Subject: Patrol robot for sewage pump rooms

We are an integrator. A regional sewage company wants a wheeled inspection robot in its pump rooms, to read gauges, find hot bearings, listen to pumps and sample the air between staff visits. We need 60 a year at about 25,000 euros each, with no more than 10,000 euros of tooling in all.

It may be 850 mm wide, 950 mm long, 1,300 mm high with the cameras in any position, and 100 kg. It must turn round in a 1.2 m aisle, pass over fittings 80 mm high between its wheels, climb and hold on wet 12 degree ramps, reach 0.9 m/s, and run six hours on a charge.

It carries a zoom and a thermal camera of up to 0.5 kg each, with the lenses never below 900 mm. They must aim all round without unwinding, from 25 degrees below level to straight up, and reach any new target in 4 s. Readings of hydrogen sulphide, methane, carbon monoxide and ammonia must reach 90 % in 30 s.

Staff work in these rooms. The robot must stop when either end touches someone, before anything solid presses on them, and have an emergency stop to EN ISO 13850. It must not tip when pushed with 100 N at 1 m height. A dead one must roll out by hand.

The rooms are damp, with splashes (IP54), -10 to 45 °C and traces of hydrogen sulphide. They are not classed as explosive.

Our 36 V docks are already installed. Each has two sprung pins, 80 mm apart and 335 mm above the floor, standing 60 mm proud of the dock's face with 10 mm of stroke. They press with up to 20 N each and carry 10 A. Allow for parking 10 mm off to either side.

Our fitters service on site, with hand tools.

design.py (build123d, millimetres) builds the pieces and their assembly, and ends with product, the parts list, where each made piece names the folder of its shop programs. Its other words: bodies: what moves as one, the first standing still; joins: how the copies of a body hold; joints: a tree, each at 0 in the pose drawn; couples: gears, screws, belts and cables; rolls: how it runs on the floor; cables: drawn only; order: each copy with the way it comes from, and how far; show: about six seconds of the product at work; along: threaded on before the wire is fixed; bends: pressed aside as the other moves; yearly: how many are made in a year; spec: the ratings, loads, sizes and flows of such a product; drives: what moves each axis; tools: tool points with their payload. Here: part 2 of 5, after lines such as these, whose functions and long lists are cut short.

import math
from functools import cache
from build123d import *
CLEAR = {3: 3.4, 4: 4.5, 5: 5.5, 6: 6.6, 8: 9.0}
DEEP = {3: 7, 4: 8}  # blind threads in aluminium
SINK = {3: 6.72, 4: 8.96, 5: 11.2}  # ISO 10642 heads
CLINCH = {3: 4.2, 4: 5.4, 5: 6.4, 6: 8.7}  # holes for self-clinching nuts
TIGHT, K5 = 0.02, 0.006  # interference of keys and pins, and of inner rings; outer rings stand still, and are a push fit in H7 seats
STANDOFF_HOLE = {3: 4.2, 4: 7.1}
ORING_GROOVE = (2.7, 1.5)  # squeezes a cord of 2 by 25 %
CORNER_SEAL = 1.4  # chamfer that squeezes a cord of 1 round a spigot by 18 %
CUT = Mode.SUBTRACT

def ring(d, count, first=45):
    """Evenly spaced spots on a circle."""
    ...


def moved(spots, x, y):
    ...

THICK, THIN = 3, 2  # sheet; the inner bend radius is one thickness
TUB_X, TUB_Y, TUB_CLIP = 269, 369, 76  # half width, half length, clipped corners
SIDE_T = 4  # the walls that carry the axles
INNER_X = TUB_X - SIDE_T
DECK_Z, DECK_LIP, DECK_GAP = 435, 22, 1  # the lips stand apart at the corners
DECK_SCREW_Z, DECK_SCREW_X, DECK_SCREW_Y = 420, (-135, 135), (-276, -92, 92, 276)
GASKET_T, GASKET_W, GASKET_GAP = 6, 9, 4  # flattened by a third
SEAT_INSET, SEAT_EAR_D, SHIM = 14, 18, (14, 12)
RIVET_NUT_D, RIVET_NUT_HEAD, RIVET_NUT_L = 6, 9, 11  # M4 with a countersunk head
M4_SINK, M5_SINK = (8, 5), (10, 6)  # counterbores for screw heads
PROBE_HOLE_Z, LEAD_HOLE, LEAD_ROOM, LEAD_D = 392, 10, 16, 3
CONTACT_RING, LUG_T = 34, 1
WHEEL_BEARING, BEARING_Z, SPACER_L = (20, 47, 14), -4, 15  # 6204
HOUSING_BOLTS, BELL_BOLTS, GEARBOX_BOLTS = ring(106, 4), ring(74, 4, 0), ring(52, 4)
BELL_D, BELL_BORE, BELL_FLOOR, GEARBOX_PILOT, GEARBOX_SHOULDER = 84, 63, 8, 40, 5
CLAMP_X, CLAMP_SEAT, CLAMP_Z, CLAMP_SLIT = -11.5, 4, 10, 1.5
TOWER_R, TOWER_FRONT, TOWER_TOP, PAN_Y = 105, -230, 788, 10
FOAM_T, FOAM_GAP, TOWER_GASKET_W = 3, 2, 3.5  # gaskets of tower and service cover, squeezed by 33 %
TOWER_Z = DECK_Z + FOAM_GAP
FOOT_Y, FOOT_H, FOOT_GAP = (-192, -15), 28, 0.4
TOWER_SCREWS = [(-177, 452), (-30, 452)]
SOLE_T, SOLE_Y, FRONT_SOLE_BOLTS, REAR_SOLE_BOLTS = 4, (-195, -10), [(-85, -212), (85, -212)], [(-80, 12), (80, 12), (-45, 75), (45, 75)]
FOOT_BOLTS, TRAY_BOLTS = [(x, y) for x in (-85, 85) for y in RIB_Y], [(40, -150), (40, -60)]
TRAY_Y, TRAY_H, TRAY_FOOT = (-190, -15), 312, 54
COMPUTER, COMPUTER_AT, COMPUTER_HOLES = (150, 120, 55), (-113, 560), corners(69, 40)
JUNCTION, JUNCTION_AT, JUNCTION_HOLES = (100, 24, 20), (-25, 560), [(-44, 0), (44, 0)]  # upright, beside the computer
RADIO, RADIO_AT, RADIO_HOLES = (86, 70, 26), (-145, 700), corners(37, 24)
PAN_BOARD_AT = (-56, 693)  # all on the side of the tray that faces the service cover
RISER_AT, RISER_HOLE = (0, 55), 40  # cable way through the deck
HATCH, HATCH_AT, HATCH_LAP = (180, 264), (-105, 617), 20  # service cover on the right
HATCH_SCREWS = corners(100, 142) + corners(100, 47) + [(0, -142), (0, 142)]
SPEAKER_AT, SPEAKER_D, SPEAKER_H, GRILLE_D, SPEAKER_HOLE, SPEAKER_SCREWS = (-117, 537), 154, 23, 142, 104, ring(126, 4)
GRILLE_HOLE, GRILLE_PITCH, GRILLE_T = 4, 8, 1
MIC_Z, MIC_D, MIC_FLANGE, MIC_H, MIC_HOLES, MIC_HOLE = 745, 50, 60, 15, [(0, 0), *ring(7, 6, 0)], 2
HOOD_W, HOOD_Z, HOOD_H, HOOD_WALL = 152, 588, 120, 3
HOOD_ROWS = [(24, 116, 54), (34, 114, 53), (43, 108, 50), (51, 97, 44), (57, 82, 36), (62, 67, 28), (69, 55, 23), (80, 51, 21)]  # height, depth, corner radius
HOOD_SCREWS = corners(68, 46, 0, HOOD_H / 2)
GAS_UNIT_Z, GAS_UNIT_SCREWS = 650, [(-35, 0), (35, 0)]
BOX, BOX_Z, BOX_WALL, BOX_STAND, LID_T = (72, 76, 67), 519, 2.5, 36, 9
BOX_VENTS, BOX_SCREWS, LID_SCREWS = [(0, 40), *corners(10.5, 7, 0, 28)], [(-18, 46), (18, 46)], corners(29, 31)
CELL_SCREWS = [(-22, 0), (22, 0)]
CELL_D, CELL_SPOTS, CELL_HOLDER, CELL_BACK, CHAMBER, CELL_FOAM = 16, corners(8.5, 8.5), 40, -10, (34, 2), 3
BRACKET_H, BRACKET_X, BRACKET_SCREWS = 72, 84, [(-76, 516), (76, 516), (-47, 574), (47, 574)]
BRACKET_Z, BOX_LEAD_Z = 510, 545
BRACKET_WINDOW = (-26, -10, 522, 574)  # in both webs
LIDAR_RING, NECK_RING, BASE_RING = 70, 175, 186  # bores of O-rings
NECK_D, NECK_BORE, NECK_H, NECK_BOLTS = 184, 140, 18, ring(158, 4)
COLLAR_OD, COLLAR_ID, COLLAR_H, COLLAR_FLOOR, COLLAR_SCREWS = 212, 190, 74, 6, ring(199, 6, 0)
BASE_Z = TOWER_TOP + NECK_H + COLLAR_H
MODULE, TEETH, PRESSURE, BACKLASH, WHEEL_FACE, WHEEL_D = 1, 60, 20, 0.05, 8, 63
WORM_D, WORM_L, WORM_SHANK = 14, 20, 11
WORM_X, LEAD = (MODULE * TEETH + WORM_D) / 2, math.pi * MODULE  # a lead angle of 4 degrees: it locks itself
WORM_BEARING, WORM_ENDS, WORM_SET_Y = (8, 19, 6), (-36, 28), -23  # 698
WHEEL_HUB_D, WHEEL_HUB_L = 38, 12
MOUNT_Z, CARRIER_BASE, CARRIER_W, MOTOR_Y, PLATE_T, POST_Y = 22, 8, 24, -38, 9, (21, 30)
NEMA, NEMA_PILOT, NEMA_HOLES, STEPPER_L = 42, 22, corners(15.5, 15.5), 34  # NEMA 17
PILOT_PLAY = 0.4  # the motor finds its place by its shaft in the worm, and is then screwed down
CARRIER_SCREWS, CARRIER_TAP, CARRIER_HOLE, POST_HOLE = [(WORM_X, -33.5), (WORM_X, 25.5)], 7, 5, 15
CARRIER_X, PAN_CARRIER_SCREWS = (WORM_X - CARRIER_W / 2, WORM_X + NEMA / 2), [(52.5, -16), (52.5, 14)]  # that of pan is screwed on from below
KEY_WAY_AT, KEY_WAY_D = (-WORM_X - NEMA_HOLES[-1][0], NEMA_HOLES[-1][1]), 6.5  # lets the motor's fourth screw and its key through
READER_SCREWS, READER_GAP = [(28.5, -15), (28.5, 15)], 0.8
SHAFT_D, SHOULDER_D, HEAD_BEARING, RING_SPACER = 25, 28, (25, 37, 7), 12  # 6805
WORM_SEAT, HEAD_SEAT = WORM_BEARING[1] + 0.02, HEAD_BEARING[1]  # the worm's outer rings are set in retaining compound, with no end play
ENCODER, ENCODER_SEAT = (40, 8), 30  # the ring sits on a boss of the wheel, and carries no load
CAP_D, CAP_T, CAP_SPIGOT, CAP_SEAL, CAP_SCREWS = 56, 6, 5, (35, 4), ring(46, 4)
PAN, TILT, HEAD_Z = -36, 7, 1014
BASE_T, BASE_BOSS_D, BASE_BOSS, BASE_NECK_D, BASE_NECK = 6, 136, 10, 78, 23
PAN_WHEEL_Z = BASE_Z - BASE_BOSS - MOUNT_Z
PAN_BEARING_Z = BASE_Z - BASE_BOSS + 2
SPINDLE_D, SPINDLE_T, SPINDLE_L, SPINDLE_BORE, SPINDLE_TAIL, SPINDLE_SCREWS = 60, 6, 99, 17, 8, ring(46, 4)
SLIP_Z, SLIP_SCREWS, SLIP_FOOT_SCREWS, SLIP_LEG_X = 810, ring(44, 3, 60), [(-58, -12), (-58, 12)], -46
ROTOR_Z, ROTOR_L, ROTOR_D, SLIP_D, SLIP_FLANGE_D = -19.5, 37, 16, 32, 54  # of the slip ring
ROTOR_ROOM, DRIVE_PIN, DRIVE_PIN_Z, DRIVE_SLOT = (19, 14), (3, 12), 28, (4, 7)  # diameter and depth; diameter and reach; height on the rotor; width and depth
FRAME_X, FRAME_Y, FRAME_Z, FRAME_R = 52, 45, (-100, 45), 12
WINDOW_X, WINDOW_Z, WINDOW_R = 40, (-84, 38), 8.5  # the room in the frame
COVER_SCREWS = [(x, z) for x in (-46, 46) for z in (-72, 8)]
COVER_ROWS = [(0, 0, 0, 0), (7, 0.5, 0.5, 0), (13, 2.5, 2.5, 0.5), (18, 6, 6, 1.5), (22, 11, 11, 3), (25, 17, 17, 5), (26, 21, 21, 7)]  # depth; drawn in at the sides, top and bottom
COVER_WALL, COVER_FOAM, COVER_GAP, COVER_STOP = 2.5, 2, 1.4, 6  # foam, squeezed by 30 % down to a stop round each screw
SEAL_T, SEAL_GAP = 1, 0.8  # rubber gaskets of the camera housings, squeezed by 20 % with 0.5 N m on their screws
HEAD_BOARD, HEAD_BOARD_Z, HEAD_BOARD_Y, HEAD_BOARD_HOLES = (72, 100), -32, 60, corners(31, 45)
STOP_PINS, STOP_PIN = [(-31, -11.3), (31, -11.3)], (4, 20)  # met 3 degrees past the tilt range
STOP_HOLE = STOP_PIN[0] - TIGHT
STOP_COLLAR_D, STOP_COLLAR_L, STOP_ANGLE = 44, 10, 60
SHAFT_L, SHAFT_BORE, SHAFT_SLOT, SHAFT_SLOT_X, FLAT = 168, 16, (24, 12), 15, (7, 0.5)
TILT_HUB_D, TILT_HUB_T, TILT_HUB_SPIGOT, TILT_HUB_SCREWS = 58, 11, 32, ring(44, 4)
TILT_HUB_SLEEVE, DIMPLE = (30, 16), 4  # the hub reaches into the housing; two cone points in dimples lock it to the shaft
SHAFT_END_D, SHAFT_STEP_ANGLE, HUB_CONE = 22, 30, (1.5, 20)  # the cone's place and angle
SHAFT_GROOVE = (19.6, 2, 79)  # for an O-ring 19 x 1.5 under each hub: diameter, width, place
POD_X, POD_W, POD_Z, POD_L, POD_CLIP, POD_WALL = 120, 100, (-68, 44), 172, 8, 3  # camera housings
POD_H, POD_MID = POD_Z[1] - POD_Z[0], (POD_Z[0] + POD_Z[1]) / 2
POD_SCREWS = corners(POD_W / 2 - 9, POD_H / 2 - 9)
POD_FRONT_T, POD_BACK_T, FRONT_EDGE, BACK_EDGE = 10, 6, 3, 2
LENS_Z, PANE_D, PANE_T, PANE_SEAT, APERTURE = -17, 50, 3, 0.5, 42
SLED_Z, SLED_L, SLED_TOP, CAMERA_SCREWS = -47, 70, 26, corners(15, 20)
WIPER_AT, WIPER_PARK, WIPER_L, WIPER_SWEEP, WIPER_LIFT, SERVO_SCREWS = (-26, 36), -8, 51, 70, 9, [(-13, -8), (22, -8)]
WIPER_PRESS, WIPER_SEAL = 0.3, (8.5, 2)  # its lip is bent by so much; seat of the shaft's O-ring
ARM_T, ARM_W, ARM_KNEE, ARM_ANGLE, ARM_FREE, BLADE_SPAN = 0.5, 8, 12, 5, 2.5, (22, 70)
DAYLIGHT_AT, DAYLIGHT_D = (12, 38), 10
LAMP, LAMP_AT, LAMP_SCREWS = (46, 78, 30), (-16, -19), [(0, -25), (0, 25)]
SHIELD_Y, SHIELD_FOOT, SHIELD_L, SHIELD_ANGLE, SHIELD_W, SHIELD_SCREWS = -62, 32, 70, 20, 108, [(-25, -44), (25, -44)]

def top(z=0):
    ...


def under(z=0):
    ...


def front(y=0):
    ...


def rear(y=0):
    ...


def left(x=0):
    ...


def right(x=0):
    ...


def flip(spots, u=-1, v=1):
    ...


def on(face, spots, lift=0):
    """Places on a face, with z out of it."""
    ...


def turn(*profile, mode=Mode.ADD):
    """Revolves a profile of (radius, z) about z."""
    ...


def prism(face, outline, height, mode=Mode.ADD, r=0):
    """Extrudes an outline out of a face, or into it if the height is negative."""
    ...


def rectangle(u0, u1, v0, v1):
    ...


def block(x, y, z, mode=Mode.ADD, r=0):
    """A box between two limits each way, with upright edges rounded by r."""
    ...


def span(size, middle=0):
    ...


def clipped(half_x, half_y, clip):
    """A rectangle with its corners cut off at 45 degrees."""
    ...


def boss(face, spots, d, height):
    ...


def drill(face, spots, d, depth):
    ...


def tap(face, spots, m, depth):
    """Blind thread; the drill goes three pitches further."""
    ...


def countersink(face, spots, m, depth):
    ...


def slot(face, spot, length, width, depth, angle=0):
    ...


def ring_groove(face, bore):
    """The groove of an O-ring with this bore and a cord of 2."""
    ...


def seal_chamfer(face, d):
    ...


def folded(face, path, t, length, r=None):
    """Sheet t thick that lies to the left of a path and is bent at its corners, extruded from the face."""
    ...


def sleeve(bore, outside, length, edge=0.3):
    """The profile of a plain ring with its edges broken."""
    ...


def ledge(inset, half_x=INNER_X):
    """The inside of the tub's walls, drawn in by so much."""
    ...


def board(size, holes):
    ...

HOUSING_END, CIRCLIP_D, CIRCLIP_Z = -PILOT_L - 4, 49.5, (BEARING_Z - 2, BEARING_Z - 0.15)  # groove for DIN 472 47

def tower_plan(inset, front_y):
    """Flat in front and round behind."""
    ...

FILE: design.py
def make_tower_cap():
    """The tower's front and top in one piece."""
    with BuildPart() as cap:
        folded(left(-TOWER_R), [(PAN_Y, TOWER_TOP), (TOWER_FRONT, TOWER_TOP), (TOWER_FRONT, TOWER_Z)], THICK, 2 * TOWER_R)
        extrude(Pos(0, 0, TOWER_TOP - THICK) * tower_plan(0, PAN_Y), THICK, dir=(0, 0, 1))
        drill(top(TOWER_TOP), [(0, PAN_Y)], 70, THICK)
        drill(top(TOWER_TOP), moved(NECK_BOLTS, 0, PAN_Y), CLINCH[6], THICK)
        face = front(TOWER_FRONT)
        drill(face, [(0, MIC_Z)], 20.2, THICK)
        drill(face, moved(HOOD_SCREWS, 0, HOOD_Z) + moved(GAS_UNIT_SCREWS, 0, GAS_UNIT_Z), CLEAR[4], THICK)
        drill(face, [(0, GAS_UNIT_Z)], 2 * LEAD_HOLE, THICK)
        drill(face, [(0, BOX_LEAD_Z)], LEAD_HOLE, THICK)
        drill(face, BRACKET_SCREWS, CLINCH[4], THICK)
    return cap.part


def make_front_flange():
    with BuildPart() as flange:
        block(span(2 * (TOWER_R - THIN)), (TOWER_FRONT + THICK, SOLE_Y[0]), (0, SOLE_T))
        drill(top(SOLE_T), FRONT_SOLE_BOLTS, CLINCH[6], SOLE_T)
    return flange.part


def make_rear_flange():
    with BuildPart() as flange:
        extrude(tower_plan(THIN, SOLE_Y[1]), SOLE_T, dir=(0, 0, 1))
        drill(top(SOLE_T), REAR_SOLE_BOLTS, CLINCH[6], SOLE_T)
        drill(top(SOLE_T), [RISER_AT], RISER_HOLE + 12, SOLE_T)
    return flange.part


FOOT_X = TOWER_R - THIN - FOOT_GAP


def make_tower_foot():
    with BuildPart() as foot:
        folded(front(FOOT_Y[1]), [(-FOOT_X, FOOT_H), (-FOOT_X, 0), (FOOT_X, 0), (FOOT_X, FOOT_H)], THICK, FOOT_Y[1] - FOOT_Y[0])
        drill(top(THICK), FOOT_BOLTS + TRAY_BOLTS, CLEAR[6] + 0.4, THICK)
        for x in (FOOT_X, THICK - FOOT_X):
            drill(left(x), moved(TOWER_SCREWS, 0, -DECK_Z), CLINCH[4], THICK)
    return foot.part


TRAY_Z = DECK_Z + THICK
TRAY_HOLES = moved(COMPUTER_HOLES, *COMPUTER_AT), moved(RADIO_HOLES, *RADIO_AT), moved([spot[::-1] for spot in JUNCTION_HOLES], *JUNCTION_AT)


def make_computer_tray():
    with BuildPart() as tray:
        folded(front(TRAY_Y[1]), [(-THICK, TRAY_H), (-THICK, 0), (TRAY_FOOT, 0)], THICK, TRAY_Y[1] - TRAY_Y[0])
        drill(top(THICK), TRAY_BOLTS, CLEAR[6] + 0.4, THICK)
        drill(left(), moved(sum(TRAY_HOLES, []), 0, -TRAY_Z), CLINCH[4], THICK)
        drill(left(), moved(HEAD_BOARD_HOLES, PAN_BOARD_AT[0], PAN_BOARD_AT[1] - TRAY_Z), STANDOFF_HOLE[3], THICK)
    return tray.part


HATCH_OUTLINE = rectangle(*span(HATCH[0] + 2 * HATCH_LAP), *span(HATCH[1] + 2 * HATCH_LAP))


def make_service_cover():
    with BuildPart() as cover:
        prism(top(), HATCH_OUTLINE, THICK, r=12)
        drill(top(THICK), HATCH_SCREWS, CLEAR[4] + 0.5, THICK)
    return cover.part


def make_service_gasket():
    with BuildPart() as gasket:
        prism(top(), HATCH_OUTLINE, FOAM_T, r=12)
        prism(top(), rectangle(*span(HATCH[0]), *span(HATCH[1])), FOAM_T, CUT, r=12)
        drill(top(FOAM_T), HATCH_SCREWS, 8, FOAM_T)
    return gasket.part


def make_speaker_ring():
    outer, seat = SPEAKER_D / 2, GRILLE_D / 2 + 0.3
    with BuildPart() as part:
        turn((outer - 3, 0), (outer, 0), (outer - 0.5, SPEAKER_H - 10), (seat + 1.5, SPEAKER_H), (seat, SPEAKER_H), (seat, SPEAKER_H - 2),
             (seat - 14, SPEAKER_H - 2), (seat - 14, SPEAKER_H - 5), (seat - 0.5, SPEAKER_H - 5), (outer - 3.5, SPEAKER_H - 11))
        boss(top(), SPEAKER_SCREWS, 10, SPEAKER_H - 3)
        drill(top(SPEAKER_H), SPEAKER_SCREWS, CLEAR[4] + 0.3, SPEAKER_H)
        block(span(6), (-outer, 5 - outer), (0, 2), CUT)  # drain
    return part.part


def make_speaker_grille():
    rows = [(GRILLE_PITCH * (i + j % 2 / 2), GRILLE_PITCH * j * math.sqrt(3) / 2) for i in range(-8, 9) for j in range(-8, 9)]
    with BuildPart() as grille:
        with BuildSketch():
            Circle(GRILLE_D / 2)
            with Locations([p for p in rows if math.hypot(*p) < SPEAKER_HOLE / 2 + 2]):
                Circle(GRILLE_HOLE / 2, mode=CUT)
            with Locations(SPEAKER_SCREWS):
                Circle(CLEAR[4] / 2, mode=CUT)
        extrude(amount=GRILLE_T)
    return grille.part


MIC_FRONT = [(13, MIC_H + 3), (15, MIC_H + 1), (15, MIC_H), (MIC_D / 2 - 3, MIC_H), (MIC_D / 2, MIC_H - 3), (MIC_D / 2, 3), (MIC_FLANGE / 2 - 1, 3), (MIC_FLANGE / 2, 2)]
MIC_BACK = [(9, -16), (10, -15), (10, 0), (MIC_FLANGE / 2, 0)]  # M20 x 1.5
MIC_BORE = (12, MIC_H)


def make_microphone_housing():
    with BuildPart() as housing:
        turn((0, MIC_H + 3), *MIC_FRONT, *MIC_BACK[::-1], (0, MIC_BACK[0][1]))
        drill(top(MIC_BORE[1]), [(0, 0)], MIC_BORE[0], MIC_BORE[1] - MIC_BACK[0][1])
        drill(top(MIC_H + 3), MIC_HOLES, MIC_HOLE, 3)
    return housing.part


def hood_body(wall):
    """The hood's outside, or with a wall its inside: a round chin that flows into a flat upper box."""
    with BuildPart() as body:
        for z, depth, r in HOOD_ROWS:
            with BuildSketch(top(z - wall * 0.8)):
                with Locations((0, 60 - (depth - wall) / 2)):
                    RectangleRounded(HOOD_W - 2 * wall, depth - wall + 120, r - wall)
        loft()
        low, high = body.faces().filter_by(Plane.XY).sort_by(Axis.Z)
        extrude(low, low.center().Z - wall)
        extrude(high, HOOD_H - wall - high.center().Z)
        split(bisect_by=front(wall))
    return body.part


def make_hood():
    with BuildPart() as hood:
        add(hood_body(0))
        add(hood_body(HOOD_WALL), mode=CUT)
        boss(front(), HOOD_SCREWS, 13, 14)
        drill(rear(), HOOD_SCREWS, 5, 8)  # for heat-set inserts M4
    return hood.part


def make_sensor_box():
    with BuildPart() as box:
        block(span(BOX[0]), span(BOX[1]), (0, BOX[2]), r=4)
        block(span(BOX[0] - 2 * BOX_WALL), span(BOX[1] - 2 * BOX_WALL), (0, BOX[2] - BOX_WALL), CUT, r=1.5)
        boss(top(), LID_SCREWS, 11, 14)
        boss(front(BOX[1] / 2 - 1), BOX_SCREWS, 10, 9)
        drill(under(), LID_SCREWS, 2.3, 12)
        drill(rear(BOX[1] / 2), BOX_SCREWS, 5, 8)  # for heat-set inserts M4
        drill(front(-BOX[1] / 2), BOX_VENTS, 6, BOX_WALL)
        boss(rear(BOX[1] / 2), [(0, BOX_LEAD_Z - BOX_Z)], LEAD_HOLE, THIN + 2)  # a bush for the cells' lead
        drill(rear(BOX[1] / 2 + THIN + 2), [(0, BOX_LEAD_Z - BOX_Z)], LEAD_D + 1, THIN + 2 + BOX_WALL)
    return box.part


def make_sensor_lid():
    with BuildPart() as lid:
        for z, less in ((0, 0), (-LID_T, 5)):
            with BuildSketch(top(z)):
                RectangleRounded(BOX[0] - less, BOX[1] - less, 4)
        loft()
        block(span(30), span(50), (-LID_T, -3), CUT, r=4)  # open below, so that it holds no water
        drill(top(), LID_SCREWS, 3.3, LID_T)
        drill(under(-LID_T), LID_SCREWS, 6.4, LID_T - 3)
        drill(top(), CELL_SCREWS, 2.3, LID_T - 1)
    return lid.part


def make_sensor_gasket():
    with BuildPart() as gasket:
        block(span(BOX[0]), span(BOX[1]), (0, SEAL_T), r=4)
        prism(top(), clipped(BOX[0] / 2 - 4, BOX[1] / 2 - 4, 14), SEAL_T, CUT, r=2)
        drill(top(SEAL_T), LID_SCREWS, 3.3, SEAL_T)
    return gasket.part


def make_cell_gasket():
    with BuildPart() as gasket:
        block(span(CELL_HOLDER), span(CELL_HOLDER), (0, CELL_FOAM), r=2)
        block(span(CHAMBER[0]), span(CHAMBER[0]), (0, CELL_FOAM), CUT, r=2)
    return gasket.part


def make_sensor_bracket():
    x = BOX[0] / 2 + THIN
    with BuildPart() as bracket:
        half = [(x, -BOX_STAND), (x, -THIN), (BRACKET_X, -THIN)]
        folded(top(BRACKET_Z), flip(half[::-1]) + half, THIN, BRACKET_H)
        for side in (-1, 1):
            prism(front(), flip(rectangle(x + 16, BRACKET_X + 10, BRACKET_Z + 14, BRACKET_Z + BRACKET_H + 10), side), THIN, CUT, r=4)
        prism(left(-x), rectangle(*BRACKET_WINDOW), 2 * x, CUT, r=3)
        drill(front(-THIN), BRACKET_SCREWS, CLEAR[4], THIN)
        drill(front(-BOX_STAND), moved(BOX_SCREWS, 0, BOX_Z), CLEAR[4], THIN)
        drill(front(-BOX_STAND), [(0, BOX_LEAD_Z)], LEAD_HOLE + 0.6, THIN)
    return bracket.part


NECK = sleeve(NECK_BORE, NECK_D, NECK_H, 0.5)


def make_neck_ring():
    with BuildPart() as neck:
        turn(*NECK)
        drill(top(NECK_H), NECK_BOLTS, CLEAR[6], NECK_H)
        for face in (top(NECK_H), under()):
            ring_groove(face, NECK_RING)
    return neck.part


COLLAR_OUTSIDE = [(COLLAR_OD / 2 - 0.5, COLLAR_H), (COLLAR_OD / 2, COLLAR_H - 0.5), (COLLAR_OD / 2, 1), (COLLAR_OD / 2 - 1, 0)]
COLLAR_INSIDE = [(COLLAR_ID / 2 + 0.6, COLLAR_H), (COLLAR_ID / 2, COLLAR_H - 1.2), (COLLAR_ID / 2, COLLAR_FLOOR), (NECK_BORE / 2, COLLAR_FLOOR), (NECK_BORE / 2, 0)]


def make_collar():
    with BuildPart() as collar:
        turn(*COLLAR_OUTSIDE, *COLLAR_INSIDE[::-1])
        drill(top(COLLAR_FLOOR), NECK_BOLTS, CLEAR[6], COLLAR_FLOOR)
        tap(top(COLLAR_H), COLLAR_SCREWS, 4, DEEP[4])
    return collar.part


# ================================================================ worm drive
WHEEL_END, WHEEL_SET_Z = -WHEEL_FACE / 2 - WHEEL_HUB_L, -(WHEEL_FACE + WHEEL_HUB_L) / 2
WHEEL_HUB = [(WHEEL_HUB_D / 2 - 0.5, WHEEL_END), (WHEEL_HUB_D / 2, WHEEL_END + 0.5), (WHEEL_HUB_D / 2, -WHEEL_FACE / 2)]
WHEEL_TOP = WHEEL_FACE / 2 + ENCODER[1]
WHEEL_BOSS = [(ENCODER_SEAT / 2 - 0.5, WHEEL_TOP), (ENCODER_SEAT / 2 - 0.03, WHEEL_TOP - 0.5), (ENCODER_SEAT / 2 - 0.03, WHEEL_FACE / 2)]
WHEEL_BORE = [(SHAFT_D / 2 + 0.5, WHEEL_END), (SHAFT_D / 2, WHEEL_END + 0.5), (SHAFT_D / 2, WHEEL_TOP - 0.5), (SHAFT_D / 2 + 0.5, WHEEL_TOP)]


def gap_edge(r, z, side):
    """How far the worm's flank sweeps round the wheel at this radius and height, in degrees from the middle of a tooth."""
    def reached(angle):
        x, y = WORM_X - r * math.cos(angle), r * math.sin(angle)
        half = LEAD / 4 - (math.hypot(x, z) - WORM_D / 2) * math.tan(math.radians(PRESSURE))
        return angle - (y - LEAD * (math.atan2(z, x) / math.tau + 0.5) - side * half) / (MODULE * TEETH / 2)
    return math.degrees(side * max(side * reached(math.radians(k / 4)) for k in range(-80, 81)))


def wheel_section(z):
    """The teeth at one height: roots and tips follow the worm's round."""
    root, throat = (WORM_X - math.sqrt((WORM_D / 2 + k * MODULE) ** 2 - z * z) for k in (1.25, -1))
    tip = min(throat, WHEEL_D / 2)
    flank = lambda side, k=0: [Vector(r, 0, z).rotate(Axis.Z, gap_edge(r, z, side) + 360 * k / TEETH) for r in (root, (root + tip) / 2, tip)]
    rising, falling = flank(1, -1), flank(-1)
    with BuildLine() as tooth:
        ThreePointArc(rising)
        Line(rising[2], falling[2])
        ThreePointArc(falling)
        Line(falling[0], flank(1)[0])
    return Face(Wire([place * edge for place in PolarLocations(0, TEETH) for edge in tooth.edges()]))


def make_worm_wheel():
    sections = [wheel_section(k * WHEEL_FACE / 4) for k in range(-2, 3)]
    with BuildPart() as wheel:
        turn((0, WHEEL_END), *WHEEL_HUB, (WHEEL_HUB_D / 2, 0), (WHEEL_BOSS[-1][0], 0), *WHEEL_BOSS[1::-1], (0, WHEEL_TOP))
        drill(right(-WHEEL_HUB_D / 2), [(0, WHEEL_SET_Z)], 4, WHEEL_HUB_D / 2)
        loft(sections, clean=False)
        turn((0, WHEEL_END), *WHEEL_BORE, (0, WHEEL_TOP), mode=CUT)
    return wheel.part


WORM_ROOT, WORM_TIP = WORM_D / 2 - 1.25 * MODULE, WORM_D / 2 + MODULE
WORM_GAP = LEAD / 2 + BACKLASH - 2.5 * MODULE * math.tan(math.radians(PRESSURE))  # width of the groove's floor
WORM_BORE = (5, 21)


def worm_end(way, stock=0):
    """From the journal at one end of the worm to its chamfered thread; stock: what is left on the journal to grind."""
    end, journal = WORM_ENDS[way > 0], (WORM_BEARING[0] + K5) / 2
    seat = end - way * WORM_BEARING[2]
    return [(journal - 0.4, end), (journal + stock, end - way * (0.4 + stock)), (journal + stock, seat), (WORM_SHANK / 2, seat), (WORM_SHANK / 2, way * WORM_L / 2), (WORM_TIP, way * (WORM_L / 2 - WORM_TIP + WORM_SHANK / 2))]


def make_worm():
    flare = (WORM_TIP + 0.3 - WORM_ROOT) * math.tan(math.radians(PRESSURE))
    with BuildPart() as worm:
        turn((0, WORM_ENDS[1]), *worm_end(1), *worm_end(-1)[::-1], (0, WORM_ENDS[0]))
        with BuildLine(mode=Mode.PRIVATE) as helix:
            Helix(LEAD, LEAD, WORM_D / 2)
        with BuildSketch(Plane.XZ, mode=Mode.PRIVATE) as gap:
            half = [(WORM_ROOT, WORM_GAP / 2), (WORM_TIP + 0.3, WORM_GAP / 2 + flare)]
            Polygon(*half, *flip(half[::-1], 1, -1), align=None)
        groove = sweep(gap.sketch, helix.line, is_frenet=True, mode=Mode.PRIVATE)
        for k in range(-4, 4):
            add(Pos(0, 0, k * LEAD) * groove, mode=CUT)
        drill(under(WORM_ENDS[0]), [(0, 0)], *WORM_BORE)
        drill(front(-WORM_SHANK / 2), [(0, WORM_SET_Y)], 3, WORM_SHANK / 2)
    return worm.part


def make_worm_carrier():
    with BuildPart() as carrier:
        block(span(NEMA, WORM_X), (MOTOR_Y, MOTOR_Y + PLATE_T), (-NEMA / 2, MOUNT_Z))
        block(CARRIER_X, (MOTOR_Y, POST_Y[1]), (MOUNT_Z - CARRIER_BASE, MOUNT_Z))
        block(CARRIER_X, POST_Y, (-CARRIER_W / 2, MOUNT_Z))
        face = front(MOTOR_Y)
        drill(face, [(WORM_X, 0)], NEMA_PILOT + PILOT_PLAY, WORM_ENDS[0] - MOTOR_Y)
        drill(face, [(WORM_X, 0)], WORM_SEAT, WORM_ENDS[1] + 0.1 - MOTOR_Y)
        drill(face, [(WORM_X, 0)], POST_HOLE, POST_Y[1] - MOTOR_Y)
        drill(face, moved(NEMA_HOLES, WORM_X, 0), CLEAR[3], PLATE_T)
        tap(top(MOUNT_Z), CARRIER_SCREWS, 4, CARRIER_TAP)
        drill(top(MOUNT_Z), READER_SCREWS, 3, CARRIER_BASE)
        drill(top(MOUNT_Z), PAN_CARRIER_SCREWS, CARRIER_HOLE, CARRIER_BASE)
        drill(under(MOUNT_Z - CARRIER_BASE), flip(PAN_CARRIER_SCREWS, 1, -1), *M4_SINK)
        drill(rear(POST_Y[1]), [KEY_WAY_AT], KEY_WAY_D, POST_Y[1] - MOTOR_Y - PLATE_T)
    return carrier.part


CAP_BORE = 33
CAP_INBOARD = [(HEAD_SEAT / 2 - 0.5, 0.1 - CAP_SPIGOT), (HEAD_SEAT / 2 - 0.02, 0.6 - CAP_SPIGOT), (HEAD_SEAT / 2 - 0.02, 0), (CAP_D / 2, 0)]
CAP_OUTBOARD = [(CAP_D / 2 - 0.5, CAP_T), (CAP_D / 2, CAP_T - 0.5)]
CAP_INSIDE = [(CAP_SEAL[0] / 2 + 0.3, CAP_T), (CAP_SEAL[0] / 2, CAP_T - 0.5), (CAP_SEAL[0] / 2, CAP_T - CAP_SEAL[1]), (CAP_BORE / 2, CAP_T - CAP_SEAL[1]), (CAP_BORE / 2, 0.1 - CAP_SPIGOT)]


def make_seal_cap():
    with BuildPart() as cap:
        turn(*CAP_INBOARD, *CAP_OUTBOARD[::-1], *CAP_INSIDE)
        countersink(top(CAP_T), CAP_SCREWS, 3, CAP_T)
    return cap.part


# ================================================================ pan
BASE_ABOVE = [(BASE_NECK_D / 2 - 1, BASE_NECK), (BASE_NECK_D / 2, BASE_NECK - 1), (BASE_NECK_D / 2, BASE_T), (COLLAR_OD / 2 - 0.5, BASE_T), (COLLAR_OD / 2, BASE_T - 0.5)]
BASE_SPIGOT, BASE_GROOVE = 6, (COLLAR_ID - 2 * ORING_GROOVE[1], span(ORING_GROOVE[0], -3))
BASE_BELOW = [(BASE_BOSS_D / 2, -BASE_BOSS), (BASE_BOSS_D / 2 + 4, -BASE_SPIGOT), (COLLAR_ID / 2 - 0.6, -BASE_SPIGOT), (COLLAR_ID / 2 - 0.1, 0.5 - BASE_SPIGOT),
              (COLLAR_ID / 2 - 0.1, 0), (COLLAR_OD / 2, 0)]
BASE_INSIDE = [(HEAD_SEAT / 2 + CORNER_SEAL, BASE_NECK), (HEAD_SEAT / 2, BASE_NECK - CORNER_SEAL), (HEAD_SEAT / 2, PAN_BEARING_Z - BASE_Z), (CAP_BORE / 2, PAN_BEARING_Z - BASE_Z), (CAP_BORE / 2, -BASE_BOSS)]
BASE_TAPS, BASE_TAP = flip(SLIP_FOOT_SCREWS + PAN_CARRIER_SCREWS, 1, -1), 9


def make_head_base():
    with BuildPart() as base:
        turn(*BASE_ABOVE, *BASE_BELOW[::-1], *BASE_INSIDE[::-1])
        turn(*rectangle(BASE_GROOVE[0] / 2, COLLAR_ID / 2, *BASE_GROOVE[1]), mode=CUT)
        countersink(top(BASE_T), COLLAR_SCREWS, 4, BASE_T)
        tap(top(BASE_NECK), CAP_SCREWS, 3, DEEP[3])
        tap(under(-BASE_BOSS), BASE_TAPS, 4, BASE_TAP)
    return base.part


SPINDLE_Z = HEAD_Z + FRAME_Z[0]
SPINDLE_SEAT = PAN_BEARING_Z + 2 * HEAD_BEARING[2] + RING_SPACER - SPINDLE_Z
SPINDLE_THREAD = (SPINDLE_TAIL - SPINDLE_L, PAN_WHEEL_Z - WHEEL_FACE / 2 - WHEEL_HUB_L + 3 - SPINDLE_Z)  # M25 x 1.5
TAIL_R = 11
SPINDLE_BELOW = [(TAIL_R - 0.5, -SPINDLE_L), (TAIL_R, 0.5 - SPINDLE_L), (TAIL_R, SPINDLE_THREAD[0]), (SHAFT_D / 2 - 1, SPINDLE_THREAD[0]), (SHAFT_D / 2 - 0.01, SPINDLE_THREAD[0] + 1),
                 (SHAFT_D / 2 - 0.01, SPINDLE_SEAT), (SHOULDER_D / 2 - 0.4, SPINDLE_SEAT), (SHOULDER_D / 2, SPINDLE_SEAT + 1), (SHOULDER_D / 2, 0), (SPINDLE_D / 2 - 0.02, 0)]
SPINDLE_ABOVE = [(SPINDLE_D / 2 - 0.6, SPINDLE_T), (SPINDLE_D / 2 - 0.02, SPINDLE_T - 0.6)]
SPINDLE_FLAT = PAN_WHEEL_Z + WHEEL_SET_Z - SPINDLE_Z
SPINDLE_INSIDE = [(ROTOR_ROOM[0] / 2 + 0.3, -SPINDLE_L), (ROTOR_ROOM[0] / 2, 0.3 - SPINDLE_L), (ROTOR_ROOM[0] / 2, ROTOR_ROOM[1] - SPINDLE_L), (SPINDLE_BORE / 2, ROTOR_ROOM[1] + 1 - SPINDLE_L)]
PAN_SPACER = sleeve(SHAFT_D + 0.1, SHOULDER_D + 0.6, RING_SPACER)
OUTER_SPACER = sleeve(SHOULDER_D + 1.6, HEAD_SEAT - 0.1, RING_SPACER)  # the upper bearing stops on it, and it centres the inner spacer


def make_pan_spindle():
    """The rotor's plugs, 14 across at most, pass its bore one by one."""
    with BuildPart() as spindle:
        turn(*SPINDLE_BELOW, *SPINDLE_ABOVE[::-1], (SPINDLE_BORE / 2, SPINDLE_T), *SPINDLE_INSIDE[::-1])
        countersink(under(), SPINDLE_SCREWS, 4, SPINDLE_T)
        block((-SHAFT_D, FLAT[1] - SHAFT_D / 2), span(SHAFT_D), span(FLAT[0], SPINDLE_FLAT), CUT)
        slot(right(-TAIL_R), (0, -SPINDLE_L), 2 * DRIVE_SLOT[1], DRIVE_SLOT[0], TAIL_R, 90)
    return spindle.part


def make_pan_spacer():
    with BuildPart() as spacer:
        turn(*PAN_SPACER)
    return spacer.part


def make_outer_spacer():
    with BuildPart() as spacer:
        turn(*OUTER_SPACER)
    return spacer.part


def make_slip_ring_bracket():
    ceiling = BASE_Z - BASE_BOSS - SLIP_Z
    with BuildPart() as bracket:
        folded(front(30), [(31, 0), (SLIP_LEG_X + THIN, 0), (SLIP_LEG_X + THIN, ceiling), (-67, ceiling)], THIN, 60)
        drill(top(), [(0, 0)], SLIP_D + 1, THIN)
        drill(top(), SLIP_SCREWS, CLINCH[3], THIN)
        drill(top(ceiling), SLIP_FOOT_SCREWS, CLEAR[4] + 0.5, THIN)
    return bracket.part


# ================================================================ tilt
FRAME_OUTLINE = rectangle(-FRAME_X, FRAME_X, *FRAME_Z)
TILT_WHEEL_X = MOUNT_Z - WINDOW_X
WINDOW_OUTLINE, FRAME_FLOOR, FLOOR_HOLE = rectangle(-WINDOW_X, WINDOW_X, *WINDOW_Z), WINDOW_Z[0] - FRAME_Z[0], 20


def make_head_frame():
    with BuildPart() as frame:
        prism(front(FRAME_Y), FRAME_OUTLINE, 2 * FRAME_Y, r=FRAME_R)
        prism(front(FRAME_Y), WINDOW_OUTLINE, 2 * FRAME_Y, CUT, r=WINDOW_R)
        drill(left(FRAME_X), [(0, 0)], HEAD_SEAT, 2 * FRAME_X)
        for face in (left(FRAME_X), right(-FRAME_X)):
            tap(face, CAP_SCREWS, 3, DEEP[3])
            seal_chamfer(face, HEAD_SEAT)
        drill(left(FRAME_X), STOP_PINS, STOP_HOLE, FRAME_X - WINDOW_X)
        drill(right(-FRAME_X), CARRIER_SCREWS, CARRIER_HOLE, FRAME_X)
        drill(right(-FRAME_X), CARRIER_SCREWS, *M4_SINK)
        for face in (front(-FRAME_Y), rear(FRAME_Y)):
            tap(face, COVER_SCREWS, 3, DEEP[3])
        floor = under(FRAME_Z[0])
        drill(floor, [(0, 0)], SPINDLE_D, SPINDLE_T)
        drill(floor, [(0, 0)], FLOOR_HOLE, FRAME_FLOOR)
        drill(floor, SPINDLE_SCREWS, 4, FRAME_FLOOR)
    return frame.part


def cover_body(wall):
    """A smooth shell through the cover's rows, growing along z from the frame's face."""
    deep = COVER_ROWS[-1][0]
    with BuildPart() as body:
        for depth, side, above, below in COVER_ROWS:
            with BuildSketch(top(depth * (deep - wall) / deep)):
                Polygon(*rectangle(side + wall - FRAME_X, FRAME_X - side - wall, FRAME_Z[0] + below + wall, FRAME_Z[1] - above - wall), align=None)
                fillet(vertices(), FRAME_R - wall)
        loft()
    return body.part


COVER_SEAT = 6
BOARD_SEAT = HEAD_BOARD_Y - FRAME_Y - COVER_GAP


def make_head_cover():
    posts = moved(HEAD_BOARD_HOLES, 0, HEAD_BOARD_Z)
    with BuildPart() as room:
        add(cover_body(COVER_WALL))
        drill(under(), flip(COVER_SCREWS, 1, -1), 10, 30)
        drill(under(BOARD_SEAT), flip(posts, 1, -1), 7, 30)
    with BuildPart() as cover:
        add(cover_body(0))
        add(room.part, mode=CUT)
        boss(top(-COVER_GAP), COVER_SCREWS, COVER_STOP, COVER_GAP)
        drill(top(30), COVER_SCREWS, 6.5, 30 - COVER_SEAT)
        drill(top(30), COVER_SCREWS, CLEAR[3], 30 + COVER_GAP)
        drill(under(BOARD_SEAT), flip(posts, 1, -1), 2.3, 9)
    return cover.part


def make_cover_gasket():
    with BuildPart() as gasket:
        prism(top(), FRAME_OUTLINE, COVER_FOAM, r=FRAME_R)
        prism(top(), rectangle(-WINDOW_X, WINDOW_X, WINDOW_Z[0] - 8, WINDOW_Z[1]), COVER_FOAM, CUT, r=WINDOW_R)
        drill(top(COVER_FOAM), COVER_SCREWS, COVER_STOP + 0.3, COVER_FOAM)
    return gasket.part


SHAFT_COLLAR = (-WINDOW_X, TILT_WHEEL_X - WHEEL_FACE / 2 - ENCODER[1])
HUB_X = POD_X - POD_W / 2
FLATS = (TILT_WHEEL_X - WHEEL_SET_Z, WINDOW_X - STOP_COLLAR_L / 2 - 0.5)
DIMPLE_FACES, DIMPLES = (right(-SHAFT_D / 2), front(-SHAFT_D / 2)), [(0, way * (HUB_X - TILT_HUB_T / 2)) for way in (-1, 1)]


SHAFT_RELIEF = (SHAFT_D - 0.6, (-1, 1))  # ends the worm wheel's seat
SHAFT_STEP = (SHAFT_D - SHAFT_END_D) / 2

def shaft_end(way):
    """From one end of the tilt shaft to its collar."""
    r, end, collar = SHAFT_D / 2 - 0.01, way * SHAFT_L / 2, SHAFT_COLLAR[way > 0]
    small, step = SHAFT_END_D / 2 - 0.01, SHAFT_STEP / math.tan(math.radians(SHAFT_STEP_ANGLE))
    return [(small - 0.6, end), (small, end - way * 1.2), (small, way * (HUB_X + step)), (r, way * HUB_X), (r, collar), (SHOULDER_D / 2, collar)]


def make_tilt_shaft():
    with BuildPart() as shaft:
        turn((SHAFT_BORE / 2, SHAFT_L / 2), *shaft_end(1), *shaft_end(-1)[::-1], (SHAFT_BORE / 2, -SHAFT_L / 2))
        turn(*rectangle(SHAFT_RELIEF[0] / 2, SHAFT_D, *SHAFT_RELIEF[1]), mode=CUT)
        for z in FLATS:
            block((-SHAFT_D, FLAT[1] - SHAFT_D / 2), span(SHAFT_D), span(FLAT[0], z), CUT)
        for way in (-1, 1):
            turn(*rectangle(SHAFT_GROOVE[0] / 2, SHAFT_D, *span(SHAFT_GROOVE[1], way * SHAFT_GROOVE[2])), mode=CUT)
        with Locations(*[at for face in DIMPLE_FACES for at in on(face, DIMPLES)]):
            Cone(0, DIMPLE / 2, DIMPLE / 2, align=(Align.CENTER, Align.CENTER, Align.MAX), mode=CUT)
        slot(right(-SHAFT_D / 2), (0, SHAFT_SLOT_X), *SHAFT_SLOT, SHAFT_D / 2, 90)
    return shaft.part


STOP_SEAT = Rot(0, 0, -STOP_ANGLE) * left(STOP_COLLAR_D / 2).location
STOP_NOSE = [(SHOULDER_D / 2, STOP_COLLAR_L), (SHOULDER_D / 2, STOP_COLLAR_L - 1), (STOP_COLLAR_D / 2, STOP_COLLAR_L - 1)]
STOP_BORE = sleeve(SHAFT_D, STOP_COLLAR_D, STOP_COLLAR_L)
STOP_PIN_DEPTH, STOP_SPOT = 7, (0, (STOP_COLLAR_L - 1) / 2)


def make_stop_collar():
    with BuildPart() as collar:
        turn(*STOP_BORE[:3], *STOP_NOSE[::-1], *STOP_BORE[5:])
        drill(left(STOP_COLLAR_D / 2), [STOP_SPOT], 4, STOP_COLLAR_D / 2)
        drill(STOP_SEAT, [STOP_SPOT], STOP_HOLE, STOP_COLLAR_D / 2)
    return collar.part


SLEEVE_R, SLEEVE_L = TILT_HUB_SLEEVE[0] / 2, TILT_HUB_SLEEVE[1]
TILT_HUB_OUTSIDE = [(SLEEVE_R - 0.5, SLEEVE_L), (SLEEVE_R, SLEEVE_L - 0.5), (SLEEVE_R, POD_WALL - 0.2), (TILT_HUB_SPIGOT / 2 - 0.6, POD_WALL - 0.2),
                    (TILT_HUB_SPIGOT / 2 - 0.05, POD_WALL - 0.7), (TILT_HUB_SPIGOT / 2 - 0.05, 0), (TILT_HUB_D / 2, 0)]
TILT_HUB_INSIDE = [(SHAFT_D / 2 + 0.6, -TILT_HUB_T), (SHAFT_D / 2, 1 - TILT_HUB_T), (SHAFT_D / 2, HUB_CONE[0]), (SHAFT_END_D / 2, HUB_CONE[0] + SHAFT_STEP / math.tan(math.radians(HUB_CONE[1]))),
                   (SHAFT_END_D / 2, SHAFT_L / 2 - HUB_X + 0.3), (SHAFT_BORE / 2, SHAFT_L / 2 - HUB_X + 0.3), (SHAFT_BORE / 2, SLEEVE_L)]
TILT_HUB_RIM = [(TILT_HUB_D / 2 - 0.5, -TILT_HUB_T), (TILT_HUB_D / 2, 0.5 - TILT_HUB_T)]
SET_SINK, SET_FACES, SET_SPOT = (6, 6), (left(TILT_HUB_D / 2), rear(TILT_HUB_D / 2)), [(0, -TILT_HUB_T / 2)]


def make_tilt_hub():
    with BuildPart() as hub:
        turn(*TILT_HUB_OUTSIDE, *TILT_HUB_RIM[::-1], *TILT_HUB_INSIDE)
        drill(under(-TILT_HUB_T), TILT_HUB_SCREWS, CLEAR[4], TILT_HUB_T)
        drill(under(-TILT_HUB_T), TILT_HUB_SCREWS, *M4_SINK)
        for face in SET_FACES:
            drill(face, SET_SPOT, 5, TILT_HUB_D / 2)
            drill(face, SET_SPOT, *SET_SINK)
    return hub.part


# ================================================================ camera housings
# x is across the housing, y up from its middle, z forward
POD_OUTLINE = clipped(POD_W / 2, POD_H / 2, POD_CLIP)
POD_ROOM = clipped(POD_W / 2 - POD_WALL, POD_H / 2 - POD_WALL, POD_CLIP - POD_WALL * (2 - math.sqrt(2)))
AXIS_V, LENS_V = -POD_MID, LENS_Z - POD_MID
PORT_R, POD_TAP, PLUG_D = 4.5, 9, 10  # vent plug M10 x 1


def pod_section():
    """The extrusion: a chamfered box with a solid screw boss in each corner."""
    with BuildSketch() as room:
        Polygon(*POD_ROOM, align=None)
        with Locations(POD_SCREWS):
            Circle(PORT_R, mode=CUT)
        fillet([v for v in room.vertices() if any(abs(math.dist((v.X, v.Y), p) - PORT_R) < 0.01 for p in POD_SCREWS) and abs(v.X) + abs(v.Y) > (POD_W + POD_H) / 2 - POD_CLIP - POD_WALL * math.sqrt(2) - 0.01], 0.6)
    with BuildSketch() as section:
        Polygon(*POD_OUTLINE, align=None)
        fillet(section.vertices(), 1)
        add(room.sketch, mode=CUT)
    return section.sketch


def pod_walls(side):
    """The inner and the outer face of a housing, from the tilt axis."""
    return [Plane((s * POD_W / 2, AXIS_V, 0), (0, 1, 0), (s, 0, 0)) for s in (-side, side)]


def pod_tube(side):
    """A length of the extrusion, on the robot's left (1) or right (-1)."""
    extrude(pod_section(), POD_L / 2, both=True)
    for end in (top(POD_L / 2), under(-POD_L / 2)):
        tap(end, POD_SCREWS, 3, POD_TAP)
    inner, outer = pod_walls(side)
    drill(inner, [(0, 0)], TILT_HUB_SPIGOT, POD_WALL)
    seal_chamfer(inner, TILT_HUB_SPIGOT)
    drill(inner, TILT_HUB_SCREWS, CLEAR[4], POD_WALL)
    drill(outer, [(0, 0)], PLUG_D, POD_WALL)


def make_thermal_housing():
    with BuildPart() as tube:
        pod_tube(1)
    return tube.part


POD_ROOF, POD_FLOOR = Plane((0, POD_H / 2, 0), (1, 0, 0), (0, 1, 0)), Plane((0, -POD_H / 2, 0), (1, 0, 0), (0, -1, 0))
LAMP_SPOT = (LAMP_AT[0], -LAMP_AT[1])


def make_zoom_housing():
    with BuildPart() as tube:
        pod_tube(-1)
        drill(POD_ROOF, SHIELD_SCREWS, CLINCH[3], POD_WALL)
        drill(POD_FLOOR, moved(LAMP_SCREWS, *LAMP_SPOT), CLINCH[3], POD_WALL)
        drill(POD_FLOOR, [LAMP_SPOT], LEAD_HOLE, POD_WALL)
    return tube.part


def pod_cap(t, edge):
    with BuildSketch() as outline:
        Polygon(*POD_OUTLINE, align=None)
    extrude(outline.sketch, t)
    chamfer(faces().sort_by(Axis.Z)[-1].edges(), edge)
    countersink(top(t), POD_SCREWS, 3, t)


def pod_front():
    pod_cap(POD_FRONT_T, FRONT_EDGE)
    drill(top(POD_FRONT_T), [(0, LENS_V)], APERTURE, POD_FRONT_T)
    drill(top(POD_FRONT_T), [(0, LENS_V)], PANE_D + 2, PANE_T + PANE_SEAT)


def make_thermal_front():
    with BuildPart() as cap:
        pod_front()
    return cap.part


SERVO_HOLES, SERVO_TAP, WIPER_HOLE = flip(moved(SERVO_SCREWS, *WIPER_AT), 1, -1), 6, 6.5


def make_zoom_front():
    with BuildPart() as cap:
        pod_front()
        drill(top(POD_FRONT_T), [WIPER_AT], WIPER_HOLE, POD_FRONT_T)
        drill(top(POD_FRONT_T), [DAYLIGHT_AT], DAYLIGHT_D, POD_FRONT_T)
        drill(under(), flip([WIPER_AT], 1, -1), *WIPER_SEAL)
        tap(under(), SERVO_HOLES, 3, SERVO_TAP)
    return cap.part


def make_housing_back():
    with BuildPart() as cap:
        pod_cap(POD_BACK_T, BACK_EDGE)
    return cap.part


def make_housing_gasket():
    with BuildPart() as gasket:
        prism(top(), POD_OUTLINE, SEAL_T)
        prism(top(), clipped(POD_W / 2 - 4, POD_H / 2 - 4, 17), SEAL_T, CUT, r=2)
        drill(top(SEAL_T), POD_SCREWS, CLEAR[3], SEAL_T)
    return gasket.part


def make_window_seal():
    """A soft seat between a pane and its housing."""
    with BuildPart() as seal:
        turn(*rectangle(APERTURE / 2, PANE_D / 2 + 0.8, 0, PANE_SEAT))
    return seal.part


SLED_X = POD_WALL - POD_W / 2


def make_camera_sled():
    """Clamped to the inner wall by the hub's screws; the origin lies on the tilt axis, amid the housing."""
    with BuildPart() as sled:
        folded(front(SLED_L / 2), [(SLED_X, SLED_TOP), (SLED_X, SLED_Z - THIN), (26, SLED_Z - THIN)], THIN, SLED_L)
        drill(left(SLED_X + THIN), [(0, 0)], TILT_HUB_SLEEVE[0] + 1, THIN)
        drill(left(SLED_X + THIN), TILT_HUB_SCREWS, CLINCH[4], THIN)
        drill(top(SLED_Z), CAMERA_SCREWS, CLEAR[3], THIN)
    return sled.part


SHIELD_SLOPE = Plane((0, SHIELD_Y, 0), (1, 0, 0), (0, math.sin(math.radians(SHIELD_ANGLE)), math.cos(math.radians(SHIELD_ANGLE))))


def make_sun_shield():
    tip = SHIELD_SLOPE.from_local_coords((0, -SHIELD_L, 0))
    with BuildPart() as shield:
        folded(left(-SHIELD_W / 2), [(tip.Y, tip.Z), (SHIELD_Y, 0), (SHIELD_Y + SHIELD_FOOT, 0)], THIN, SHIELD_W)
        drill(top(THIN), SHIELD_SCREWS, CLEAR[3], THIN)
    return shield.part


def wiper_leaf(width=ARM_W):
    drop = (WIPER_L - ARM_KNEE) * math.tan(math.radians(ARM_ANGLE))
    folded(left(-width / 2), [(-WIPER_L, -drop), (-ARM_KNEE, 0), (0, 0)], ARM_T, width, 4 * ARM_T)


def make_wiper_arm():
    with BuildPart() as arm:
        wiper_leaf()
        boss(top(), [(0, 0)], 14, ARM_T)
        with BuildSketch():
            Circle(3.05)
            Rectangle(4.6, 8, mode=Mode.INTERSECT)
        extrude(amount=ARM_T, mode=CUT)
    return arm.part


def make_head_board():
    return board(HEAD_BOARD, HEAD_BOARD_HOLES)


# ================================================================ standard parts
HEADS = {"ISO4762": {3: (5.5, 3), 4: (7, 4), 5: (8.5, 5), 6: (10, 6), 8: (13, 8)}, "ISO7380": {3: (5.7, 1.65), 4: (7.6, 2.2), 5: (9.5, 2.75), 6: (10.5, 3.3)},
         "ISO7045": {3: (5.6, 2.4)}, "TAPPING": {2.9: (5.5, 2.4)}}
HEXAGONS = {"ISO4017": {6: (10, 4), 8: (13, 5.3)}, "ISO4032": {6: (10, 5.2), 8: (13, 6.8)}, "ISO4035": {8: (13, 4), 12: (18, 6), 20: (30, 10)}}
CLINCH_BODY = {3: (6.3, 1.5), 4: (7.9, 2), 5: (8.7, 2), 6: (11, 4)}
BEARINGS = {"6204": (WHEEL_BEARING, 28.6), "6805": (HEAD_BEARING, 28.8), "698": (WORM_BEARING, 11.5)}  # with the inner ring's diameter


def hexagon(z, across, height, mode=Mode.ADD):
    prism(top(z), ring(across / math.cos(math.pi / 6), 6, 0), height, mode)


@cache
def standard(code):
    kind, size = code.split()
    m, length = (*map(float, size.lstrip("M").split("x")), 0)[:2]
    r = m / 2
    with BuildPart() as part:
        if kind in HEADS:
            d, h = HEADS[kind][m]
            crown = [(d / 2, 0.9 * h), (0.45 * d, h)] if kind == "ISO4762" else [(d / 2, 0.15 * h), (0.45 * d, 0.4 * h), (0.25 * d, h)] if kind == "ISO7380" else [(d / 2, 0.45 * h), (0.3 * d, h)]
            tip = [(0.1 * m, -length), (r, 0.8 * m - length)] if kind == "TAPPING" else [(0.77 * r, -length), (r, 0.12 * m - length)]
            turn((0, -length), *tip, (r, 0), (d / 2, 0), *crown, (0, h))
            hexagon(h, (0.78 if kind == "ISO4762" else 0.6) * m, -0.55 * h, CUT)
        elif kind == "ISO10642":
            turn((0, -length), (0.8 * r, -length), (r, 0.1 * m - length), (r, r - SINK[m] / 2), (SINK[m] / 2, 0), (0, 0))
            hexagon(0, 0.63 * m, -0.44 * m, CUT)
        elif kind == "ISO4026":
            turn((0, -length), (0.77 * r, -length), (r, 0.12 * m - length), (r, 0), (0, 0))
            hexagon(0, r, -0.39 * length, CUT)
        elif kind in HEXAGONS:
            hexagon(0, *HEXAGONS[kind][m])
            if kind == "ISO4017":
                boss(under(), [(0, 0)], m, length)
            else:
                drill(under(), [(0, 0)], m, HEXAGONS[kind][m][1])
        elif kind == "CLINCH":
            d, h = CLINCH_BODY[m]
            turn((r, -0.9), (CLINCH[m] / 2, -0.9), (CLINCH[m] / 2, 0), (d / 2, 0), (d / 2, h), (r, h))
        elif kind == "STANDOFF":
            turn(*rectangle(r, STANDOFF_HOLE[m] / 2, 0, length))
        elif kind == "INSERT":
            turn(*rectangle(r, r + 0.5, -length, 0))
        elif kind == "ORING":
            Torus((m + length) / 2, length / 2)
    return part.part


def bought_ring(bore, outside, length):
    with BuildPart() as part:
        turn(*rectangle(bore / 2, outside / 2, 0, length))
    return part.part


def make_inner_ring(name):
    (bore, _, width), d = BEARINGS[name]
    return bought_ring(bore, d, width)


def make_outer_ring(name):
    (_, outside, width), d = BEARINGS[name]
    return bought_ring(d + 0.6, outside, width)


def make_lip_seal(bore, outside, width):
    with BuildPart() as seal:
        a, b = bore / 2, outside / 2
        turn((b - 1, 0), (b, 0), (b, width), (a + 0.8, width), (a, 1.5), (a, 1), (a + 1, 1), (a + 1.8, width - 1), (b - 1, width - 1))
    return seal.part


def make_deck_gasket():
    """A thin-walled D of sponge rubber, stuck to the deck by its flat back and butted to a ring. Its hollow is not drawn."""
    with BuildPart() as gasket:
        with BuildSketch(mode=Mode.PRIVATE) as plan:
            Polygon(*ledge(GASKET_W / 2), align=None)
            fillet(plan.vertices(), 2 * GASKET_W)
        with BuildSketch(Plane.XZ) as section:
            with Locations((INNER_X - GASKET_W / 2, GASKET_W / 2 - GASKET_T)):
                Circle(GASKET_W / 2)
            Polygon(*rectangle(0, TUB_X, 0, GASKET_T), align=None, mode=CUT)
        sweep(section.sketch, plan.sketch.wire())
    return gasket.part


def make_rivet_nut():
    """The bulge that it forms behind the wall is left out."""
    r, head = RIVET_NUT_D / 2, RIVET_NUT_HEAD / 2
    with BuildPart() as nut:
        turn((2, -RIVET_NUT_L), (r - 0.3, -RIVET_NUT_L), (r, 0.3 - RIVET_NUT_L), (r, r - head), (head, 0), (r - 0.7, 0), (r - 0.7, -SIDE_T - 1), (2, -SIDE_T - 1))
    return nut.part


def make_deck_shim():
    """Its origin lies on the screw, and its lower edge is flush with the deck's lip."""
    low = DECK_Z - DECK_LIP - DECK_SCREW_Z
    with BuildPart() as shim:
        block(span(SHIM[0]), (low, low + SHIM[1]), (0, DECK_GAP), r=2)
        slot(top(DECK_GAP), (0, SHIM[1] / 2), SHIM[1] + CLEAR[4], CLEAR[4], DECK_GAP, 90)
    return shim.part


def make_cable_lug():
    with BuildPart() as lug:
        boss(top(), [(0, 0)], 15, LUG_T)
        block(span(5), (-11, 0), (0, LUG_T))
        boss(front(-10), [(0, 2.5)], 5, 10)
        drill(top(LUG_T), [(0, 0)], 8.4, LUG_T)
    return lug.part


def make_stop_pin():
    r, length = STOP_PIN[0] / 2, STOP_PIN[1]
    with BuildPart() as pin:
        turn((0, 0), (r - 0.4, 0), (r, 0.4), (r, length - 0.4), (r - 0.4, length), (0, length))
    return pin.part


def make_key(key):
    with BuildPart() as part:
        with BuildSketch():
            SlotOverall(key[2], key[0], rotation=90)
        extrude(amount=key[0])
    return part.part


def make_circlip():
    with BuildPart() as clip:
        turn(*rectangle(21, CIRCLIP_D / 2 - 0.03, 0, 1.75))
        block((0, 30), span(9), (0, 2), CUT)
    return clip.part


def make_grommet(hole, bore, wall=THICK):
    with BuildPart() as grommet:
        r = hole / 2
        turn((bore / 2, 2), (r + 1, 2), (r + 2, 0), (r, 0), (r, -wall), (r + 1, -wall), (r, -wall - 2), (bore / 2, -wall - 2))
    return grommet.part


def make_vent_plug(thread, length):
    with BuildPart() as plug:
        turn((0, -length), (thread / 2, -length), (thread / 2, 0), (thread / 2 + 2, 0), (thread / 2 + 2, 2.5), (thread / 2 + 0.5, 4), (0, 4))
    return plug.part


def make_lock_nut(thread, outside, height):
    with BuildPart() as nut:
        turn(*sleeve(thread, outside, height, 0.8))
        with PolarLocations(outside / 2, 4):
            Box(4, 5, 2 * height, mode=CUT)
    return nut.part


# ================================================================ bought units
MOTOR_SOCKETS = [(0, 39, -120), (0, 39, -170)]  # outlets of its flying leads, which plug in at the driver: power and brake; encoder


def make_gearmotor_case():
    """Planetary gearbox of size 60, then the servo on its 60 flange, brake and encoder."""
    with BuildPart() as case:
        turn((0, -60), (30, -60), (30, -1), (29, 0), (GEARBOX_PILOT / 2 - 0.02, 0), (GEARBOX_PILOT / 2 - 0.02, 3), (8.7, 3), (8.7, -10), (0, -10))
        for z, half, clip in (((-80, -60), 30, 4), ((-88, -80), 30, 5), ((-132, -88), 29, 8), ((-160, -132), 30, 7), ((-185, -160), 28, 9)):
            prism(top(z[0]), clipped(half, half, clip), z[1] - z[0])
        for _, y, z in MOTOR_SOCKETS:
            block(span(16), (25, y), span(18, z))
        drill(top(), GEARBOX_BOLTS, 5, 10)
    return case.part


CLAMP_FACE, CLAMP_SPOT = rear(CLAMP_SEAT), [(-CLAMP_X, CLAMP_Z)]
